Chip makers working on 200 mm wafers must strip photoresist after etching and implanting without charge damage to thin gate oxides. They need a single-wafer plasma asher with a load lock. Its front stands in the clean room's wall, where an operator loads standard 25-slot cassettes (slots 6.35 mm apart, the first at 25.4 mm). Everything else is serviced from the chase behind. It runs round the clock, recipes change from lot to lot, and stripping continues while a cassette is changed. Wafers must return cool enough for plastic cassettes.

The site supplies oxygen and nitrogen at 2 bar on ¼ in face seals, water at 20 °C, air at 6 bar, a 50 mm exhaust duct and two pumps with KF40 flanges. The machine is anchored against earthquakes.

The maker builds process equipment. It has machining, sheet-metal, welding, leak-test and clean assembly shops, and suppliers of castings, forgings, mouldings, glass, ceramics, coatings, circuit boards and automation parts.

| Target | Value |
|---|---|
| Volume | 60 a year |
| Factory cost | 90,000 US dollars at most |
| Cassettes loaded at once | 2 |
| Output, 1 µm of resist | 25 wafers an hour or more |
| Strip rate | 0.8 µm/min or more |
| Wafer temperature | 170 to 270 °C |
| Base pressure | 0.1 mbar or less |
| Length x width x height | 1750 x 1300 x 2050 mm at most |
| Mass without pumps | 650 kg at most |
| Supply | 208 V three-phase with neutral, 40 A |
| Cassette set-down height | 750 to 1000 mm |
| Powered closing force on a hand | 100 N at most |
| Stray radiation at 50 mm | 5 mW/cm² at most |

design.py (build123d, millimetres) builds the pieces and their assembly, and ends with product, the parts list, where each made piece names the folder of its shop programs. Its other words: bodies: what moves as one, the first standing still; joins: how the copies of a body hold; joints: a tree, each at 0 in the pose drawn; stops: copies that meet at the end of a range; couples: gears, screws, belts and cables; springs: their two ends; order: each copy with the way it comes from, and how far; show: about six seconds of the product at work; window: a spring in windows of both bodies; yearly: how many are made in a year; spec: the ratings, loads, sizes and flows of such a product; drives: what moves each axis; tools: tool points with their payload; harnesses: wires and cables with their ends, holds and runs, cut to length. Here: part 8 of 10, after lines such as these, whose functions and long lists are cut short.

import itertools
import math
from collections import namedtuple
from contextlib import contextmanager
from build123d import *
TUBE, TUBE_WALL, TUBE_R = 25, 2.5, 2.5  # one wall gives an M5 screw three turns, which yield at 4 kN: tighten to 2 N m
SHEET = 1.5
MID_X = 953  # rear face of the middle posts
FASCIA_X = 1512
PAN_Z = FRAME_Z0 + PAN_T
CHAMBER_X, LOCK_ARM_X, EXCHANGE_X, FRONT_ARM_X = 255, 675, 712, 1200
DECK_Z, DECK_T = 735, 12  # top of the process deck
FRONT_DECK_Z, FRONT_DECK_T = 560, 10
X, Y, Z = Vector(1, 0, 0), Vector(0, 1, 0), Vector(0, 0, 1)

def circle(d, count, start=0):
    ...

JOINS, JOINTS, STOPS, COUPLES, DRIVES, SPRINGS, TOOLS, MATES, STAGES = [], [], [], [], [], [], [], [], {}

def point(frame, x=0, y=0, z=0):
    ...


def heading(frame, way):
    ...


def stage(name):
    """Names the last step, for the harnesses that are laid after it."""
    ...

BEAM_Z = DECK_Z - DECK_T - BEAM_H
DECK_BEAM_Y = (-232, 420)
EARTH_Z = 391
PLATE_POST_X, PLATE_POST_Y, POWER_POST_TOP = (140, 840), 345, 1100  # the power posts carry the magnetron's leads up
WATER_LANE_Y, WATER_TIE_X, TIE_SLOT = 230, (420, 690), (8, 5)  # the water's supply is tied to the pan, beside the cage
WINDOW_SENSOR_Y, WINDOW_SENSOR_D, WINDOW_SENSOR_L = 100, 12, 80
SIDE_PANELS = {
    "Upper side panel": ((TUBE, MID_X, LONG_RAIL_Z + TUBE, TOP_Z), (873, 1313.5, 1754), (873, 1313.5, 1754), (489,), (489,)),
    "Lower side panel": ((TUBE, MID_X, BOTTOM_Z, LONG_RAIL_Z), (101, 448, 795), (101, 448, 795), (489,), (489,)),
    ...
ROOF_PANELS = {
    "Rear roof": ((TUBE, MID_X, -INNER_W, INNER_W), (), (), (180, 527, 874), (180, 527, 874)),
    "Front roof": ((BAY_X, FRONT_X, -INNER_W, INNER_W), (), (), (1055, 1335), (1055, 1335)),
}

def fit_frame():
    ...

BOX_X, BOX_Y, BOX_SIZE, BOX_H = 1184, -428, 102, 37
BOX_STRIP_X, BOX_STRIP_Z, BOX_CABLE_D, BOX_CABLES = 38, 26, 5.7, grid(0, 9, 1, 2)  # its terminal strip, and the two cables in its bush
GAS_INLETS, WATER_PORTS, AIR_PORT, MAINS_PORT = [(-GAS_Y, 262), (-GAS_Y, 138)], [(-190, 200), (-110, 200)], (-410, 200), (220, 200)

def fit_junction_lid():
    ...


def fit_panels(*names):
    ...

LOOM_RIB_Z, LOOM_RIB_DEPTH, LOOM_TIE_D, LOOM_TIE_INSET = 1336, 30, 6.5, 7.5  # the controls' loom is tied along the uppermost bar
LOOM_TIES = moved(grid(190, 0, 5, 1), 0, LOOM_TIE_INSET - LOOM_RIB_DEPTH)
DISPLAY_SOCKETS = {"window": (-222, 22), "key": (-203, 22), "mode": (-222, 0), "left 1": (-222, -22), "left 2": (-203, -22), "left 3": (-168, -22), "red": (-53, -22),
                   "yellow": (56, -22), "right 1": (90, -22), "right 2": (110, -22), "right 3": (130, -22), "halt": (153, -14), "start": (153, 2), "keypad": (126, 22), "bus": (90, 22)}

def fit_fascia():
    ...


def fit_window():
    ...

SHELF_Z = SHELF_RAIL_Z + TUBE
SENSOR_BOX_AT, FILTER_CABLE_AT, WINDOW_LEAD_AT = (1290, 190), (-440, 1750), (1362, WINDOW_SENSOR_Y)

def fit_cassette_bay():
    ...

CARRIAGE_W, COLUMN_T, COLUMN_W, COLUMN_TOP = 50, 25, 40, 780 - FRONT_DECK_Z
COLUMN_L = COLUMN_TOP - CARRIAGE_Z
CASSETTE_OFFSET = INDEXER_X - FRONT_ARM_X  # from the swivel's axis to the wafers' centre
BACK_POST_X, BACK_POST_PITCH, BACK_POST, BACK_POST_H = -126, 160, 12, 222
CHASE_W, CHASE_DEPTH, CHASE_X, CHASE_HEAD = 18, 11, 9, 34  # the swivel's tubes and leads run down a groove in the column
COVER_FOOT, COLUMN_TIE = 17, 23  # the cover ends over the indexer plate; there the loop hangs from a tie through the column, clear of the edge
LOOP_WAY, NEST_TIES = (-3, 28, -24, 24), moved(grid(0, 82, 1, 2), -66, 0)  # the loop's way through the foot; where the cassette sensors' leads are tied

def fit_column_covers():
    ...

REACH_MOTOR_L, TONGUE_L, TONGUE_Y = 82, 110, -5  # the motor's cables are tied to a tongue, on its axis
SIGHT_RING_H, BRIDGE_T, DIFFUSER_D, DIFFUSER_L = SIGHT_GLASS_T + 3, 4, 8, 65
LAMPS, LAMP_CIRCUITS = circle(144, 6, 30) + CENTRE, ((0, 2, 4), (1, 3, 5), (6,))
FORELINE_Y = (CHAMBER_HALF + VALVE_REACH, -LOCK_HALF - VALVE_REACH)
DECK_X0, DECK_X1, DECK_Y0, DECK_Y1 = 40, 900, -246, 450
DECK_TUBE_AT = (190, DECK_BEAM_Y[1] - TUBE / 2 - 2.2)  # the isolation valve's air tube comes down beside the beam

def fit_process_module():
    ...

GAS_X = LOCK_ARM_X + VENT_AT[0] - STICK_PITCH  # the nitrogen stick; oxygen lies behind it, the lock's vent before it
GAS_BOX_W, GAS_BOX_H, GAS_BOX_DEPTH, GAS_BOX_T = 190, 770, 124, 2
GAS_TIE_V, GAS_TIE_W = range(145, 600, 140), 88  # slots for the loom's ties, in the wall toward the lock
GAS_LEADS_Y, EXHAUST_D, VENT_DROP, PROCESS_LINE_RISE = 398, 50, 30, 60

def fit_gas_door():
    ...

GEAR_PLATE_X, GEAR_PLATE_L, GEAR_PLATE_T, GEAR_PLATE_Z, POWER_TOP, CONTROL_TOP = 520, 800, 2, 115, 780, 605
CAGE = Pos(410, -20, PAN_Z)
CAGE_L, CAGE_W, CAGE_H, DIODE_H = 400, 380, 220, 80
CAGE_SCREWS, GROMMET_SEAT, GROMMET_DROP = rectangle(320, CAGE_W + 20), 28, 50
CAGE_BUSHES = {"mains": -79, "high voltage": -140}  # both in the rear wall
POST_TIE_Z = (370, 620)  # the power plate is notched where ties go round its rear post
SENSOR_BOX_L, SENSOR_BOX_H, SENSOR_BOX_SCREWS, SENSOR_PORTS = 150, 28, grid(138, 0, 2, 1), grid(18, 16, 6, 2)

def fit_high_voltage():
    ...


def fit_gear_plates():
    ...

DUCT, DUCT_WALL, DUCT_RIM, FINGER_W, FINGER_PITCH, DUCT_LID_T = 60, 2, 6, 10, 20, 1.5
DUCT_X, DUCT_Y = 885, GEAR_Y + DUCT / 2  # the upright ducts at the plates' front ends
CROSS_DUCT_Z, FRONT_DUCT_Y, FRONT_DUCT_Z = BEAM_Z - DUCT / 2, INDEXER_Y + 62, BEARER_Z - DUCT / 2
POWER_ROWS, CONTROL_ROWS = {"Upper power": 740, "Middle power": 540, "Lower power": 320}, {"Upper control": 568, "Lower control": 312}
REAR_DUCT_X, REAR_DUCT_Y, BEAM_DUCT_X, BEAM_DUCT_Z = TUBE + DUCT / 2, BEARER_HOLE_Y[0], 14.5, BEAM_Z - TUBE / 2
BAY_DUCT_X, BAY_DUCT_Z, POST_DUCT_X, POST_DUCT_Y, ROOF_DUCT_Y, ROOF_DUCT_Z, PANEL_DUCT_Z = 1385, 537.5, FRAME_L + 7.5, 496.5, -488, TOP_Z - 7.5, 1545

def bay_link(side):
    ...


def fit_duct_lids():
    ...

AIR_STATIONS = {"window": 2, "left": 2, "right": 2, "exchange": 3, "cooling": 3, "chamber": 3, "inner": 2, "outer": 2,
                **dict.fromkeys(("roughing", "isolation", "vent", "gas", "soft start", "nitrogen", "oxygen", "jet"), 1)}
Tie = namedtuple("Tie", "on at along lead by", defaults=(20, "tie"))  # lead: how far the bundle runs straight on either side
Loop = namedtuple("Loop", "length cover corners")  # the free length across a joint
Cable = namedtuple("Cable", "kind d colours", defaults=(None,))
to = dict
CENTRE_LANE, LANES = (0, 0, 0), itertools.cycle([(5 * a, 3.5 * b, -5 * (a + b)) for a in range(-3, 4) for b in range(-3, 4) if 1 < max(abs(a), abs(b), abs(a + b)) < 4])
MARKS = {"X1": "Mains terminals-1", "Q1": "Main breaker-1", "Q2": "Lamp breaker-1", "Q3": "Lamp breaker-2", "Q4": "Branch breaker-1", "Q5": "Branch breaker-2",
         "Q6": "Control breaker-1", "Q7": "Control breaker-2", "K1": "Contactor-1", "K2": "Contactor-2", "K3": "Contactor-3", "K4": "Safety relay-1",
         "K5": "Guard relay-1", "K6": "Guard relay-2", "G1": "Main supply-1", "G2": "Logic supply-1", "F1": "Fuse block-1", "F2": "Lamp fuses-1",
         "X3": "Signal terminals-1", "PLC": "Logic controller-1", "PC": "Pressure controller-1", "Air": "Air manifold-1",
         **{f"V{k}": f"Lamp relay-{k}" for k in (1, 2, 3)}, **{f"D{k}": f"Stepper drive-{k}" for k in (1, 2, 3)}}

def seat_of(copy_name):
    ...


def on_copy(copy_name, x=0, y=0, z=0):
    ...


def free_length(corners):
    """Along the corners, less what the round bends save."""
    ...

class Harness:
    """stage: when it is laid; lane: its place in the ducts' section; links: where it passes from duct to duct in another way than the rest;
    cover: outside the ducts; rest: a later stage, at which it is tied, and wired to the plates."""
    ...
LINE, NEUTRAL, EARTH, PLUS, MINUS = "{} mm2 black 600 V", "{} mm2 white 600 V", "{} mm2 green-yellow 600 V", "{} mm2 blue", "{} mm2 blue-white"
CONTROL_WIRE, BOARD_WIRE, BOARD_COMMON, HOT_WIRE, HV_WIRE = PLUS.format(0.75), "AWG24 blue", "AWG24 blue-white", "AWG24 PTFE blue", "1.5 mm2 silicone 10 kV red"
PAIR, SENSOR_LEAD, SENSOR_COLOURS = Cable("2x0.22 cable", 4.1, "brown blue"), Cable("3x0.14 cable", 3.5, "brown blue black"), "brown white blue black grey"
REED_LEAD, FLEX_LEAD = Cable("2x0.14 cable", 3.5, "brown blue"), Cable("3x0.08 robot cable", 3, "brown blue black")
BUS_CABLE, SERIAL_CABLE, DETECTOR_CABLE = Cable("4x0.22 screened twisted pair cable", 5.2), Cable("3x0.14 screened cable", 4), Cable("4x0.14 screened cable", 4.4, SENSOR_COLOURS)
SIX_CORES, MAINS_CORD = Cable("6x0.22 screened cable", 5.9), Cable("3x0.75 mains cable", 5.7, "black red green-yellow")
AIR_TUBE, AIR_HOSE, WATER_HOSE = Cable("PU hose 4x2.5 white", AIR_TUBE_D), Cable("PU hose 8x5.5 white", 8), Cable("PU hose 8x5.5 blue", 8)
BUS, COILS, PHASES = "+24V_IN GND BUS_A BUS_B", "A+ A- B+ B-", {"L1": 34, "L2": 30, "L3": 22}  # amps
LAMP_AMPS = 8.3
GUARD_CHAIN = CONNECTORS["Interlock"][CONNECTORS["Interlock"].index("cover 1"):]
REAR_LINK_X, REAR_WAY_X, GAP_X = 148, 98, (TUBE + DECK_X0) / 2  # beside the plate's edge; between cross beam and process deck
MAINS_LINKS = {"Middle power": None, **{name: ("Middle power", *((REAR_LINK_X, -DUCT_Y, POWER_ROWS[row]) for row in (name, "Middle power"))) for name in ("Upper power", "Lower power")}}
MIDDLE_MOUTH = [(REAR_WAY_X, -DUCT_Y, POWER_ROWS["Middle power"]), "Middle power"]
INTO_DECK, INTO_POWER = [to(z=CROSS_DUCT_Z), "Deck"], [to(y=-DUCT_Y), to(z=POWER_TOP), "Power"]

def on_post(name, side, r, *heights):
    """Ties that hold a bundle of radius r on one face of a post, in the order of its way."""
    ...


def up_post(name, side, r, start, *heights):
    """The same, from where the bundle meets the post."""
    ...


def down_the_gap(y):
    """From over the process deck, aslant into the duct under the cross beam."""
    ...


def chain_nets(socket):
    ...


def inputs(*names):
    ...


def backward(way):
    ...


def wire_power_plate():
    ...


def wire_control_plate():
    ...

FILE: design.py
def wire_mains():
    with Harness("Mains feed", "frame", CENTRE_LANE, MAINS_LINKS | {"Upper power": None}) as h:
        riser_x, riser_y = 117, -MAINS_PORT[0]
        h.end("inlet", "Mains inlet-1", "pins", to(x=riser_x), to(z=290), *up_post("power", -X, 10, 310, *(z + 8 for z in POST_TIE_Z)),
              to(x=REAR_WAY_X + 4, z=675), to(y=-DUCT_Y, z=705), to(z=POWER_ROWS["Upper power"]), "Upper power")
        h.end("line", "Isolator-1", "line", to(x=riser_x), to(y=riser_y))
        h.end("load", "Isolator-1", "load", to(z=290), to(x=riser_x, y=riser_y))
        for (name, amps), upper, lower in zip(PHASES.items(), "135", "246"):
            h.wire(f"0{name}", f"inlet.{name}", f"line.{upper}", LINE.format(16), amps)
            h.wire(name, f"load.{lower}", f"X1.{name}", LINE.format(16), amps)
        h.wire("0N", "inlet.N", "line.N", NEUTRAL.format(16), 25)
        h.wire("N", "load.N", "X1.N", NEUTRAL.format(16), 25)
        h.wire("PE", "inlet.PE", "X1.PE", EARTH.format(16))
    with Harness("Frame earth", "frame", links=MAINS_LINKS) as h:
        riser = [(50, -420, 440), to(z=POWER_ROWS["Middle power"]), *MIDDLE_MOUTH]
        h.end("post", "Earth lug-1", "barrel", 25, *riser, on="Rear post-1", drawn="Earth lug-1")
        h.end("service panel", "Earth lug-4", "barrel", 35, (50, -420, 280), *riser, on="Service panel-1", drawn="Earth lug-4")
        h.wire("PE", "X1.E1", "post.1", EARTH.format(16))
        h.wire("PE", "X1.E2", "service panel.1", EARTH.format(16))
    with Harness("Deck earth", "frame") as h:
        h.end("deck", "Earth lug-3", "barrel", to(x=TUBE + 5, z=DECK_Z + 7), to(y=DECK_Y1 - 3), to(z=640), to(y=400, z=EARTH_Z + 60), on="Process deck-1", drawn="Earth lug-3")
        h.end("post", "Earth lug-2", "barrel", 30, h.ways["deck"][-1], on="Rear post-2", drawn="Earth lug-2")
        h.wire("PE", "post.1", "deck.1", EARTH.format(10))
    # The cage's leads are plugged first, and drawn through its bushes as it is lowered
    (_, mains_y, bush_z), (_, hv_y, _) = (point(CAGE, 0, y, CAGE_H - GROMMET_DROP) for y in CAGE_BUSHES.values())
    loom_z = bush_z + 28
    with Harness("Microwave feed", "transformers", links=MAINS_LINKS, cover="spiral", rest="frame") as h:
        out = [(255, mains_y, loom_z), (230, mains_y, bush_z), *up_post("rear", -Y, 6.5, bush_z, 300, 480), to(z=POWER_ROWS["Middle power"]), to(x=REAR_WAY_X, y=-300), *MIDDLE_MOUTH]
        h.end("plate", "Plate transformer-1", "primary", to(z=loom_z), *out)
        h.end("filament", "Filament transformer-1", "primary", to(z=loom_z), to(x=255, y=40), *out)
        h.loom("8L3 8L1", "K2: 1 3", "plate: 1 2", LINE.format(4), 10)
        h.loom("5L3 5L1", "Q5: 2b 4b", "filament: 1 2", LINE.format(4), 0.2)
        h.wire("PE", "X1.E3", "plate.E", EARTH.format(4))
        h.wire("PE", "plate.Eb", "filament.E", EARTH.format(4))
    with Harness("High voltage", "transformers", cover="red sleeve", rest="frame") as h:
        loom_x, ties = 440, on_post("power", Y, 4, POWER_POST_TOP - 30, 860, *(z - 8 for z in POST_TIE_Z[::-1]))
        top = to(x=ties[0].at[0], y=ties[0].at[1], z=POWER_POST_TOP + 25)
        h.end("cathode", "Magnetron-1", "cathode", 25, top, *ties, to(z=300), to(y=-240, z=bush_z + 10), (170, hv_y, bush_z), to(x=loom_x - 40), to(x=loom_x, z=loom_z), to(y=95),
              drawn="Terminal boot-1", after=STAGES["frame"])
        h.end("anode", "Magnetron-1", "anode", 35, top, after=STAGES["frame"])
        for label, copy_name, port_name in (("secondary", "Plate transformer-1", "secondary"), ("filament", "Filament transformer-1", "secondary"),
                                            ("capacitor", "Doubler-1", "capacitor"), ("diode", "Doubler-1", "diode")):
            h.end(label, copy_name, port_name, to(z=loom_z), to(x=loom_x))
        h.wire("SECONDARY", "secondary.HV", "capacitor.1", HV_WIRE, 0.9)
        h.wire("FA", "capacitor.2", "filament.FAb", HV_WIRE, 0.45)
        h.loom("F FA", "filament: F FA", "cathode: F FA", HV_WIRE, 11)
        h.wire("PE", "anode.1", "diode.K", "1.5 mm2 silicone green-yellow", 0.45)
        h.wire("PE", "diode.Kb", "secondary.E", "1.5 mm2 silicone green-yellow", 0.9)
    deck_link = ("Middle power", (REAR_LINK_X, DECK_BEAM_Y[0], CROSS_DUCT_Z), (REAR_WAY_X, -290, 610), MIDDLE_MOUTH[0])
    with Harness("Lamps", "frame", (0, 6, -12), MAINS_LINKS | {"Deck": deck_link}, "white sleeve") as h:
        for way, lamp in enumerate(itertools.chain(*LAMP_CIRCUITS), 1):
            h.end(f"lamp {way}", f"Lamp holder-{lamp + 1}", "pins", to(z=CROSS_DUCT_Z - 25), to(x=CHAMBER_X), to(y=-170), to(y=-195, z=CROSS_DUCT_Z - 12), "Deck")
            for pin, colour in (("L", "black"), ("N", "white")):
                h.wire(f"LAMP{way}_{pin}", f"F2.{way}{pin}", f"lamp {way}.{pin}", f"1.5 mm2 silicone {colour} 600 V", LAMP_AMPS)
    grips = [Tie("Box bush-1", on_copy("Box bush-1", *at, -3), -Z, 0, "grip") for at in BOX_CABLES]
    with Harness("Filter feed", "frame", links={"Middle power": ("Rear", (120, -DUCT_Y, POWER_ROWS["Middle power"]), (REAR_DUCT_X, REAR_DUCT_Y, 610)), "Rear": None}) as h:
        way_y, way_z = FILTER_CABLE_AT
        h.end("box", "Junction box-1", "in", grips[0], to(z=way_z), to(x=BOX_X - 60, y=way_y), to(x=MID_X + 10), (936, ROOF_DUCT_Y, ROOF_DUCT_Z), "Roof")
        h.cable(MAINS_CORD, "7L2 7L3 PE", "X1: W1 W2 E7", "box: L1 L2 PE", (0.6, 0.6, 0))
    with Harness("Filter lead", "frame") as h:
        h.end("box", "Junction box-1", "out", grips[1], to(z=1700))
        h.end("filter", "Filter unit-1", "mains", 60, (*grips[1].at[:2], 1700))
        h.cable(MAINS_CORD, "7L2 7L3 PE", "box: L1 L2 PE", "filter: 1 2 3", (0.6, 0.6, 0))


def wire_guards():
    with Harness("Panel switches", "frame") as h:
        control_mouth = [(100, DUCT_Y + 10, CONTROL_ROWS["Upper control"]), to(x=150, y=DUCT_Y), "Upper control"]
        ways = {1: [to(y=-DUCT_Y), to(x=DUCT_X, z=900), to(z=POWER_TOP), "Power"],
                2: [to(y=395), to(z=CROSS_DUCT_Z + 5), "Cross"],
                3: [to(y=-DUCT_Y), "Power"], 4: [to(y=405), "Cross"], 9: [16, to(z=545), *control_mouth],
                10: [20, to(z=CONTROL_ROWS["Upper control"] + 20), *control_mouth],
                11: [20, to(x=120, y=REAR_DUCT_Y), "Rear"]}
        for socket, (k, way) in zip(GUARD_CHAIN, ways.items()):
            h.cable(PAIR, chain_nets(socket), f"Interlock {socket}", h.end(f"switch {k}", f"Panel switch-{k}", "plug", *way) + ": 4 1", 0.05)
    with Harness("Bay guards", "modules") as h:
        h.end("window", "Window sensor-1", "lead", to(x=WINDOW_LEAD_AT[0]), to(z=FRONT_DECK_Z - 25), (BAY_DUCT_X, WINDOW_SENSOR_Y + 45, BAY_DUCT_Z), "Bay")
        h.cable(Cable("4x0.22 cable", 4.7, SENSOR_COLOURS), "LOCK_SUPPLY WINDOW2 GND BAY0", "window", "X3: 15d 14c 16d 9c", 0.03)
        for k, (side, duct_name) in enumerate(((-1, "Left"), (1, "Right")) * 2):
            way = [to(y=side * 365), to(x=1020, z=700), to(z=FRONT_DUCT_Z)] if k < 2 else [to(y=side * 410), to(z=440)]  # the upper ones pass an air slot of the deck
            switch = h.end(f"switch {k + 5}", f"Panel switch-{k + 5}", "plug", *way, duct_name)
            h.cable(PAIR, f"BAY{k} BAY{k + 1}", f"{switch}: 1 4", f"X3: {k + 9}d {k + 10}c", 0.03)
    with Harness("Water", "frame", cover="spiral") as h:
        riser = up_post("rear", Y, 4, 345, 400, 480)
        h.end("pan sensor", "Leak sensor-1", "lead", 25, *up_post("rear", Y, 4, 110, 160, 400, 480), to(z=570), (60, -60, BEAM_DUCT_Z), "Beam")
        h.end("flow switch", "Flow switch-1", "plug", to(z=345), riser[0])
        h.end("valve", "Water valve-1", "plug", to(z=345), to(y=-WATER_PORTS[1][0]))
        h.cable(SENSOR_LEAD, "F5 GND DRY1", "pan sensor", "X3: 28c 27c 29c", (0.3, 0.02, 0.27))
        h.cable(PAIR, "DRY2 GND", "valve: 4 3", "X3: 30d 26d", 0.25)
        h.cable(PAIR, chain_nets("water"), "Interlock water", "flow switch: 4 1", 0.05)
    with Harness("Cage", "modules", cover="spiral") as h:
        foot, fan_join, tray_join = (on_post("lock", -X, 4, z)[0].at for z in (125, 270, 345))
        h.end("switch", "Cover switch-1", "tabs", 18, foot, *on_post("lock", -X, 4, 170, 400, 480), *INTO_DECK)
        h.end("fan", "Fan-1", "lead", to(z=fan_join[2]), to(x=640), fan_join)
        h.end("tray sensor", "Leak sensor-2", "lead", to(z=tray_join[2]), tray_join)
        h.cable(PAIR, chain_nets("cage"), "Interlock cage", "switch: 12 11", 0.05)
        h.cable(PAIR, "FAN3 GND", "Interlock fan 3", "fan", 0.3)
        h.cable(SENSOR_LEAD, "DRY1 GND DRY2", "tray sensor", "X3: 29d 27d 30c", (0.27, 0.02, 0.25))


def wire_process_module():
    with Harness("Gauges", "modules") as h:
        behind_y, gauge_x = -352, on_copy("Lock gauge-1")[0]
        for port_name, x, key in (("gauge", DUCT_X, {}), ("valve", DUCT_X + 15, {"keyed": "sockets; the host's plug has pins"})):
            h.end(f"PC {port_name}", MARKS["PC"], port_name, to(x=x), to(z=285), "Power", **key)
        h.end("manometer", "Manometer-1", "plug", *INTO_DECK)
        h.cable(Cable("5x0.14 screened cable", 4.7), "PRESSURE +15V -15V PRESSURE_COMMON GND", "manometer: 1 4 5 8 9", "PC gauge: 2 1 6 12 5", 0.04)
        h.end("throttle", "Throttle body-1", "motor", to(z=625), to(x=190, y=DUCT_Y), "Upper control")
        h.cable(SIX_CORES, f"{COILS} LIMIT GND", "PC valve", "throttle", (0.4,) * 4)
        for k in (1, 2):
            h.end(f"probe {k}", f"Thermocouple-{k}", "lead", to(y=-330), *INTO_DECK)
            h.cable(Cable("2x0.22 screened type K extension cable", 4.6, "yellow red"), f"T{k}+ T{k}-", f"probe {k}", f"PLC: T{k}P T{k}N", 0)
        h.end("lock gauge", "Lock gauge-1", "plug", to(y=behind_y), *INTO_DECK)
        h.cable(Cable("5x0.14 screened cable", 4.7, SENSOR_COLOURS), "+24V LOCK_PRESSURE GND ATMOSPHERE LOCK_COMMON", "lock gauge", "PLC: V5 AI M6 I3 AG", (0.1, 0.02, 0.1))
        slant = Vector(-1, -1).normalized()
        on_bridge = Tie("Sensor bridge-1", tuple(Vector(on_copy("Sensor bridge-1", 0, 0, BRIDGE_T + 2)) + slant * 36), slant, 6)
        h.end("wafer sensor", "Wafer sensor-1", "plug", 20, to(x=LOCK_ARM_X - 18, y=18), to(z=950), on_bridge, (gauge_x - 5, -60, 945), to(x=gauge_x, y=-215, z=925),
              Tie("Lock gauge-1", (gauge_x, -265, 875), -Y, 12), to(y=behind_y), *INTO_DECK)
        h.cable(SENSOR_LEAD, "+24V GND LOCK_WAFER", "wafer sensor: 1 3 4", "PLC: V3 M4 I1")
    with Harness("Source", "modules") as h:
        h.end("detector", "Endpoint detector-1", "plug", 34, *down_the_gap(90))
        h.end("plasma sensor", "Plasma sensor-1", "plug", 30, (GAP_X, 90, 950), *down_the_gap(90))
        for end, socket, signal in (("detector", "detector", "LIGHT"), ("plasma sensor", "plasma", "GLOW")):
            h.cable(DETECTOR_CABLE, f"+15V -15V GND {signal}", f"Failure {socket}", end, 0.04)
        drop = [(CHAMBER_X, -455, 1050), to(z=840), to(y=-DUCT_Y, z=795), "Upper power"]
        h.end("fan", "Magnetron-1", "fan", to(y=-455), *drop)
        h.end("magnetron cut-out", "Magnetron-1", "cut-out", to(y=-455), *drop)
        h.end("lamp cut-out", "Lamp cut-out-1", "tabs", to(z=602), to(x=290, y=-150), to(y=-185, z=CROSS_DUCT_Z), "Deck")
        h.cable(PAIR, "FAN4 GND", "Interlock fan 4", "fan", 0.3)
        back, feed = chain_nets("cut-out").split()
        for net, start, end in ((feed, "Interlock cut-out.2", "lamp cut-out.1"), ("COOL", "lamp cut-out.2", "magnetron cut-out.1"), (back, "magnetron cut-out.2", "Interlock cut-out.1")):
            h.wire(net, start, end, HOT_WIRE, 0.05)
    # Each actuator's piece, and the ways of its reed switches' leads and of its tubes
    actuators = {"exchange": ("Long cylinder-1", [to(y=-60), *INTO_DECK], [(784, -95, 600), to(y=-150, z=CROSS_DUCT_Z), "Deck"]),
                 "cooling": ("Short cylinder-1", [22, to(x=780, z=CROSS_DUCT_Z), "Cross"], [(800, 212, 630), "Cross"]),
                 "chamber": ("Short cylinder-2", [22, to(y=20, z=CROSS_DUCT_Z), "Deck"], [(371, 0, 625), to(y=-150), "Deck"]),
                 "inner": ("Rotary case-1", [to(y=-305), *INTO_DECK], [to(y=-345), *INTO_DECK]),
                 "outer": ("Rotary case-2", [to(y=-305), to(z=840), to(x=DUCT_X - 14), *INTO_POWER], [to(y=-345, z=802), to(y=-DUCT_Y, z=815), to(z=POWER_TOP - 5), "Power"])}
    with Harness("Lock switches", "modules") as h:
        switches = [(name, end) for name in actuators for end in ("home", "away")]
        h.end("box", "Sensor box-1", "trunk", 25, to(y=-175, z=660), "Deck")
        h.cable(Cable("14x0.14 cable", 6.1), "+24V GND " + inputs("ARM_HOME", *(f"{name}_{end}".upper() for name, end in switches), "ARM_RETRACTED"), "Lock switches", "box", (0.15, 0.15))
        for k, (name, end) in enumerate(switches, 1):
            lead = h.end(f"{name} {end}", actuators[name][0], end, *actuators[name][1])
            h.cable(REED_LEAD, "+24V " + inputs(lead.upper().replace(" ", "_")), lead, box_port(h, 1, k) + ": 1 4")
    with Harness("Lock air", "modules", (0, 5, 0)) as h:
        for name, (copy_name, _, way) in actuators.items():
            if AIR_STATIONS[name] == 2:
                h.tube_pair(name, copy_name, *way)
            else:
                for port_name in "ABP":
                    h.hose(AIR_TUBE, f"Air {name} {port_name}", h.end(f"{name} {port_name}", copy_name, port_name, 28, *way))
        over_door = [(DUCT_X - 5, -325, 900), to(y=-DUCT_Y, z=880), to(z=POWER_TOP - 5), "Power"]
        # Two tubes that pass the deck are held on its beams, clear of its edges
        in_hole, in_gap = (Tie(beam, (*at, BEAM_Z + 38), -Z, 12, "tape") for beam, at in (("Deck beam-2", DECK_TUBE_AT), ("Cross beam-1", (TUBE + 2.2, 45))))
        for name, copy_name, port_name, way in (("roughing", "Angle valve-1", "air", [50, *over_door]), ("soft start", "Angle valve-1", "soft start", [50, *over_door]),
                                                ("isolation", "Angle valve-2", "air", [35, (175, 350, 860), (*DECK_TUBE_AT, 780), in_hole, to(z=605), "Upper control"]),
                                                ("jet", "Port fitting-5", "hose", [to(x=80), (GAP_X, 45, 960), in_gap, to(x=GAP_X, y=70, z=BEAM_DUCT_Z), *down_the_gap(45)[3:]])):
            h.hose(AIR_TUBE, f"Air {name} A", h.end(name, copy_name, port_name, *way))
    with Harness("Gas box", "modules", cover="spiral") as h:
        ties = [Tie("Gas box-1", on_copy("Gas box-1", GAS_BOX_T + 5.5 - GAS_BOX_W / 2, v, GAS_TIE_W), -Z) for v in GAS_TIE_V[::-1]]
        wall_x, wall_y, _ = ties[0].at
        floor = (GAS_X, GAS_LEADS_Y, DECK_Z + 40)
        out = [*ties, to(z=DECK_Z + 95), to(x=GAS_X, y=GAS_LEADS_Y, z=DECK_Z + 75), floor, to(z=CONTROL_TOP + 5), "Upper control"]
        for name, copy_name, way in (("gas", "Gas valve-2", [30, (wall_x - 10, wall_y, 1365), *out]), ("nitrogen", "Stick valve-1", [70, (wall_x - 12, wall_y - 6, 1360), *out]),
                                     ("oxygen", "Stick valve-2", [80, (wall_x - 8, wall_y + 8, 1370), *out]), ("vent", "Gas valve-1", [50, (GAS_X + 6, GAS_LEADS_Y, DECK_Z + 90), floor])):
            h.hose(AIR_TUBE, f"Air {name} A", h.end(f"{name} valve", copy_name, "air", *way))
        for gas in ("oxygen", "nitrogen"):
            h.end(gas, f"{gas.title()} controller-1", "plug", 45, (wall_x - 22, wall_y, 1000), (wall_x, wall_y, 935))
            h.cable(SIX_CORES, f"+15V -15V GND {gas.upper()}_SET {gas.upper()}_FLOW GND", f"Controller {gas}", f"{gas}: 3 5 4 6 2 7", (0.15, 0.15, 0.15))


def box_port(h, box, k, *way, **more):
    """A sensor box's socket. The lock's leads go straight into the duct; in the bay they gather under the box."""
    name = f"Sensor box-{box}"
    gather = on_copy(name, SENSOR_PORTS[k - 1][0] + 16, 0, 90)
    way = way or ([to(z=CROSS_DUCT_Z - 8), "Deck"] if box == 1 else [15, gather, to(x=BAY_DUCT_X), "Bay"])
    return h.end(f"box {k}", name, str(k), *way, keyed="a numbered sleeve on its lead", **more)


def wire_arm(h, k, drive_mark, post, side, table_way, onward, box, home_ports):
    """The reach motor turns with the arm: its cables hang from its tongue in a loop of 630, which takes up the twist."""
    motor = f"Reach motor-{k}"
    tongue = Tie(motor, on_copy(motor, z=10 - REACH_MOTOR_L - TONGUE_L), -Z, 0)
    ties = on_post(post, side, 5, 400, 480)
    (x0, y0, z0), (x1, y1, z1), length = tongue.at, ties[0].at, 630
    r = math.dist((x0, y0), (x1, y1)) / 2
    z = round((z0 + z1 + math.pi * r - length) / 2)
    way = [tongue, Loop(length, "braid", [(x0, y0, z), ((x0 + x1) / 2, (y0 + y1) / 2, z - r), (x1, y1, z)]), *ties, *onward]
    h.end("reach motor", motor, "motor", *way)
    h.end("encoder", motor, "encoder", *way)
    bow, beside, below = (on_copy(motor, *circle(2 * out, 1, 45)[0], w) for out, w in ((47, -12), (29.3, -62), (12, -140)))
    h.end("reach home", f"Home sensor-{k}", "lead", 13, bow, Tie(motor, beside, -Z, by="tape"), below, tongue)
    h.end("turn motor", f"Table case-{k}", "motor", *table_way)
    h.end("turn home", f"Table case-{k}", "home", *table_way)
    h.cable(Cable("4x0.25 screened cable", 5.3, SENSOR_COLOURS), COILS, f"{drive_mark} A", "turn motor", 2)
    h.cable(Cable("4x0.25 screened robot cable", 5.3, SENSOR_COLOURS), COILS, f"{drive_mark} B", "reach motor", 1.5)
    h.cable(Cable("6x0.14 screened robot cable", 5), "+5V GND CH_A CH_A- CH_B CH_B-", f"{drive_mark} encoder", "encoder", 0.05)
    for kind, start, net, socket in zip((SENSOR_LEAD, FLEX_LEAD), ("turn home: 1 3 4", "reach home"), ("ARM_HOME", "ARM_RETRACTED"), home_ports):
        h.cable(kind, "+24V GND " + inputs(net), start, box_port(h, box, *socket) + ": 1 3 4")

def wire_indexer(k, name, side):
    """The swivel's tubes and leads run down the column and hang in a loop that rolls as it sinks. The cassette sensors' leads twist in the swivel's hollow shaft."""
    duct_name, box, base, column, links = name.title(), k + 1, f"Nest base-{k}", f"Column-{k}", {"Bay": bay_link(side)}
    home, low, turned_out, turned_in, *cassettes = (f"{name.upper()}_{word}" for word in ("HOME", "LOW", "OUT", "IN", "CASSETTE1", "CASSETTE2"))
    tie_x, hub_y, across = NEST_TIES[0][0], side * CASSETTE_OFFSET, Vector(heading(seat_of(base), Y * side))
    far, near = (Tie(base, on_copy(base, u, v, 2), across, 0) for u, v in NEST_TIES[::side])
    swivel, parting, cassette_nets = f"{name} swivel", on_copy(base, tie_x, 0, 5), f"+24V {inputs(cassettes[1])} GND {inputs(cassettes[0])}"
    with Harness(f"{duct_name} lift", "modules", (6, side * 6, -6), links) as h:
        chase_x, r, length = COLUMN_T / 2 - CHASE_DEPTH + 4.7, 46, 675
        anchor, post = Tie(column, on_copy(column, chase_x, 0, COLUMN_TIE), -Z), on_post(name, Y * -side, 5, 400)[0]
        (x, y, top), head = anchor.at, on_copy(column, chase_x, 0, COLUMN_L - 60)
        z = round((top + post.at[2] + math.pi * r - length) / 2)
        loop = Loop(length, "braid", [(x, y, z), (x, y + side * r, z - r), (x, post.at[1], z)])
        h.tube_pair(name, f"Swivel case-{k}", head, anchor, loop, post, to(y=side * FRONT_DUCT_Y, z=460), duct_name)
        h.cable(FLEX_LEAD, "+24V " + inputs(turned_out, turned_in), h.end("swivel switches", f"Swivel case-{k}", "switches", head), box_port(h, box, 3, fitted_in_place=True) + ": 1 4 2")
        shaft = [on_copy(base, *spot) for spot in ((tie_x, hub_y, 4), (0, hub_y, 6), (0, hub_y, -75))]
        h.inline("platform", "Micro-Fit 2x2", f"{duct_name} platform.lift", parting, across, near, Loop(free_length([near.at, *shaft, head]), "braid", shaft), head, body=swivel, fitted_in_place=True)
        h.cable(Cable("4x0.08 robot cable", 3.3, SENSOR_COLOURS), cassette_nets, "platform", box_port(h, box, 4, fitted_in_place=True))
    with Harness(f"{duct_name} platform", f"{swivel} platform") as h:
        gather = on_copy(base, tie_x - 8, -side * 62, 7)
        h.inline("lift", "Micro-Fit 2x2", f"{duct_name} lift.platform", parting, -across, far._replace(along=-across), gather, body=swivel)
        for n, hand in enumerate((-1, 1)):
            post_y = hand * ((BACK_POST_PITCH - BACK_POST) / 2 - 1.7)
            ties = [Tie(f"Back post-{2 * k - 1 + n}", on_copy(base, BACK_POST_X, post_y, w), -Z, 12) for w in (150, 45)]
            sensor = h.end(f"cassette {n + 1}", f"Cassette sensor-{2 * k - 1 + n}", "lead", 16, on_copy(base, BACK_POST_X - 14, post_y, 185), *ties,
                           on_copy(base, BACK_POST_X, post_y, 6), on_copy(base, tie_x - 32, -side * 60, 6), gather)
            h.cable(Cable("3x0.08 cable", 3, SENSOR_LEAD.colours), "+24V GND " + inputs(cassettes[n]), sensor, f"lift: 1 3 {4 - 2 * n}")
    with Harness(f"{duct_name} limits", "modules") as h:
        gather = on_copy(f"Sensor box-{box}", 45, 0, 110)
        for n, (label, net) in enumerate((("home", home), ("lower limit", low))):
            h.end(label, f"Proximity sensor-{2 * k - 1 + n}", "lead", 25, to(z=gather[2]), gather)
            h.cable(SENSOR_LEAD, "+24V GND " + inputs(net), label, box_port(h, box, 11 + n, 20, gather) + ": 1 3 4")
    with Harness(f"{duct_name} sensor box", "modules", (-6, -10, 0), links) as h:
        others = ("ARM_HOME", "ARM_RETRACTED") if side < 0 else ("WINDOW_OPEN", "WINDOW_SHUT")
        h.end("box", f"Sensor box-{box}", "trunk", "Bay")
        h.cable(Cable("10x0.14 cable", 5.4), "+24V GND " + inputs(*others, home, low, turned_out, turned_in, *cassettes), h.board_end("Arm", name, fitted_in_place=True), "box", (0.12, 0.12))
    with Harness(f"{duct_name} index motor", "modules", (0, side * 4, 12)) as h:
        h.end("motor", f"Index motor-{k}", "motor", 45, to(z=380), to(y=side * FRONT_DUCT_Y, z=450), duct_name)
        h.cable(Cable("4x0.34 screened cable", 5.7, SENSOR_COLOURS), COILS, f"D1 {'AB'[k - 1]}", "motor", 2.8)


def wire_handling():
    with Harness("Lock arm", "modules", (10, 0, 10), cover="spiral") as h:
        x, riser = on_copy("Table case-1", -66)[0], on_post("lock", Y, 5, 540)[0].at
        home_ports = [[11, to(z=590), (x, -100, 545)], [12, to(z=610), (riser[0] - 15, riser[1], 590), riser]]
        wire_arm(h, 1, "D3", "lock", Y, [45, (x, -70, 545), to(y=-160), *INTO_DECK], [riser, (riser[0], -155, 590), *INTO_DECK], 1, home_ports)
    with Harness("Front arm", "modules", (0, -7, 8), cover="spiral") as h:
        x, z = 1137, FRONT_DECK_Z - FRONT_DECK_T - 14  # under the deck, tied between its air slots
        right, left = (Tie("Front deck-1", (x, side * 200, z + 14 - r), Y * side, 12) for side, r in ((1, 6), (-1, 3)))
        to_left = [(x, -150, z), left, (x + 35, -240, 490), (1245, -SENSOR_BOX_AT[1], 455)]
        to_right = [to(x=x, z=z), to(y=160), right, to(y=330, z=z), to(y=375, z=FRONT_DUCT_Z), "Right"]
        h.end("wafer sensor", "Wafer sensor-2", "plug", 30, (1122, 32, 600), to(z=565), *to_right)
        h.cable(SENSOR_LEAD, "+24V GND FRONT_WAFER", "wafer sensor: 1 3 4", "PLC: V4 M5 I2")
        wire_arm(h, 2, "D2", "arm", -Y, [35, *to_right], [to(z=515), (x, 160, z), *to_right[2:]], 2, [[k, 15, *backward(to_left), (x, 160, z)] for k in (1, 2)])
    wire_indexer(1, "left", -1)
    wire_indexer(2, "right", 1)
    with Harness("Window", "modules") as h:
        h.tube_pair("window", "Rodless barrel-1", to(x=BAY_DUCT_X), to(z=495), "Bay")
        for k, (end, net) in enumerate((("away", "WINDOW_OPEN"), ("home", "WINDOW_SHUT")), 1):
            h.cable(REED_LEAD, "+24V " + inputs(net), h.end(end, "Rodless barrel-1", end, 20, to(z=495), to(x=BAY_DUCT_X), "Bay"), box_port(h, 3, k) + ": 1 4")


def wire_fronts():
    """Fascia and upper rear panel are wired on the bench, and part from the frame at one plug each."""
    stops, parting = "STOP1 STOP2 STOP4 STOP5 START1 START2", (1392, 468, 1400)
    with Harness("Fascia", "fascia", cover="grey spiral") as h:
        loom_x = FASCIA_X - SHEET - LOOM_RIB_DEPTH - 5
        onto_loom = [to(x=loom_x - 20), to(x=loom_x, z=LOOM_RIB_Z)]
        ties = [Tie("Loom rib-1", (loom_x, y, LOOM_RIB_Z), -Y, 0) for y, _ in LOOM_TIES[::-1]]
        h.inline("frame", "Micro-Fit 2x5", "Fascia trunk.fascia", parting, Z, 35, to(x=loom_x - 20), to(x=loom_x, z=LOOM_RIB_Z), *ties, to(y=-430))
        keys = {"window": "Red button-1", **{f"{side} {n}": f"Red button-{first + n}" for side, first in (("left", 1), ("right", 4)) for n in (1, 2, 3)},
                "key": "Key switch-1", "mode": "Mode button-1", "halt": "Halt button-1", "start": "Start button-1"}
        for socket in DISPLAY_SOCKETS:
            h.board_end("Display", socket, *onto_loom if socket == "bus" else (to(x=loom_x), to(z=LOOM_RIB_Z)))
        for socket, copy_name in keys.items():
            net, lit = socket.upper().replace(" ", ""), copy_name.startswith("Red")
            h.end(socket, copy_name, "tabs", *onto_loom)
            h.loom(f"{net}_KEY GND" + f" +24V {net}_LAMP_OUT" * lit, f"Display {socket}", f"{socket}: 13 14" + " X1 X2" * lit, BOARD_WIRE, 0.02)
        for colour in ("red", "yellow"):
            h.loom(f"+24V {colour.upper()}_LAMP_OUT", f"Display {colour}", h.end(colour, f"{colour.title()} lamp-1", "clamps", *onto_loom) + ": X1 X2", BOARD_WIRE, 0.02)
        h.loom(" ".join(f"KEYPAD{k + 1}" for k in range(8)), "Display keypad", h.end("keypad", "Keypad-1", "tail", to(x=loom_x), to(z=LOOM_RIB_Z)), "AWG28 grey", 0.001)
        h.cable(BUS_CABLE, BUS, "frame", "Display bus", (0.35, 0.35))
        for name in ("Stop", "On", "Off"):
            h.end(name.lower(), f"{name} button-1", "clamps", *onto_loom)
        for net, start, end in (("STOP1", "frame.5", "stop.11"), ("OFF", "stop.12", "off.11"), ("STOP2", "off.12", "frame.6"), ("STOP4", "frame.7", "stop.21"), ("STOP5", "stop.22", "frame.8"),
                                ("START1", "frame.9", "on.13"), ("START2", "on.14", "frame.10")):
            h.wire(net, start, end, "AWG22 red", 0.03)
    with Harness("Fascia trunk", "modules") as h:
        h.inline("fascia", "Micro-Fit 2x5", "Fascia.frame", parting, -Z, 20, to(x=POST_DUCT_X + 3, z=1330), to(x=POST_DUCT_X, y=POST_DUCT_Y, z=1285), to(z=SHELF_Z - 4), "Post", after=STAGES["front"])
        h.cable(BUS_CABLE, BUS, "fascia", "Controller display", (0.35, 0.35))
        h.cable(Cable("6x0.22 cable", 5.4), stops, "fascia: 5 6 7 8 9 10", "X3: 1c 2c 4c 5c 7c 8c", 0.03)
    stops, parting = "STOP2 STOP3 STOP5 STOP6", (REAR_DUCT_X + 10, -365, 1470)
    with Harness("Rear panel", "rear panel") as h:
        h.inline("frame", "Micro-Fit 2x6", "Rear trunk.panel", parting, Z, to(z=PANEL_DUCT_Z), (14, -335, PANEL_DUCT_Z), "Panel")
        h.cable(BUS_CABLE, BUS, "frame", h.end("screen", "Rear display-1", "plug", 30, to(x=14, z=1500), "Panel") + ": 1 3 2 4", (0.63, 0.63))
        h.cable(Cable("4x0.22 cable", 4.7), stops, "frame: 5 6 7 8", h.end("stop", "Stop button-2", "clamps", 22, to(z=1450), to(x=14, y=-280, z=1500), "Panel") + ": 11 12 21 22", 0.03)
        for k in (1, 2):
            h.cable(PAIR, f"FAN{k} GND", f"frame: {7 + 2 * k} {8 + 2 * k}", h.end(f"fan {k}", f"Fan-{k + 1}", "lead", 24, to(x=14, z=PANEL_DUCT_Z + 30 * (k - 1)), "Panel"), 0.3)
    with Harness("Rear trunk", "frame") as h:
        h.inline("panel", "Micro-Fit 2x6", "Rear panel.frame", parting, -Z, 40, "Rear")
        h.cable(BUS_CABLE, BUS, "panel", "Controller screen", (0.63, 0.63))
        h.cable(Cable("4x0.22 cable", 4.7), stops, "panel: 5 6 7 8", "X3: 2b 3b 5b 6b", 0.03)
        for k in (1, 2):
            h.cable(PAIR, f"FAN{k} GND", f"panel: {7 + 2 * k} {8 + 2 * k}", f"Interlock fan {k}", 0.3)


def lay_hoses():
    floor_ties = [Tie("Floor pan-1", (x, WATER_LANE_Y, PAN_Z + 4.2), X) for x in WATER_TIE_X]
    foreline_tie = Tie("Chamber foreline-1", (CHAMBER_X, FORELINE_Y[0] - 24.2, 430), -Z)
    duct_tie = Tie("Cross duct-1", (DUCT_X + DUCT / 2 + 4.2, 264, CROSS_DUCT_Z), Z)  # on one of its fingers
    for name, start, end, way in (
        ("Water supply", "Water valve-1", "Port fitting-2", [70, (230, WATER_LANE_Y, PAN_Z + 6), *floor_ties, (790, 236, 90), (885, 255, 170), (*duct_tie.at[:2], 330), duct_tie, to(y=270, z=765)]),
        ("Water to applicator", "Port fitting-1", "Port fitting-7", [to(x=400), to(z=1000), to(y=120, z=1061), to(y=-34)]),
        ("Water to reflector", "Port fitting-6", "Port fitting-3", [to(x=90), (GAP_X, -50, 980), to(z=685), (45, 18, 685)]),
        ("Water return", "Port fitting-4", "Flow switch-1", [to(x=460), to(z=560), (CHAMBER_X, foreline_tie.at[1], 520), foreline_tie, (235, 245, 350), (165, 165, 260), (135, 115, 205)]),
    ):
        with Harness(name, "lids") as h:
            h.end("in", start, "hose", *way)
            h.hose(WATER_HOSE, "in", h.end("out", end, "hose", h.ways["in"][-1]))
    with Harness("Air supply", "frame") as h:
        h.hose(AIR_HOSE, h.end("in", "Bulkhead union-3", "hose", to(x=100)), h.end("out", MARKS["Air"], "inlet", to(x=100)))


# ================================================================ the machine
fit_frame()
fit_high_voltage()
fit_process_module()
fit_cassette_bay()
fit_gear_plates()
fit_window()
stage("modules")
fit_column_covers()
fit_fascia()
fit_panels("Service panel", "Upper rear panel", *ROOF_PANELS)
stage("frame")
fit_duct_lids()
stage("lids")
fit_gas_door()
fit_junction_lid()
fit_panels("Lower rear panel", *SIDE_PANELS)
wire_power_plate()
wire_control_plate()
wire_mains()
wire_guards()
wire_process_module()
wire_handling()
wire_fronts()
lay_hoses()

product = {
    "name": "Load-locked downstream microwave plasma asher",
    "yearly": 60,
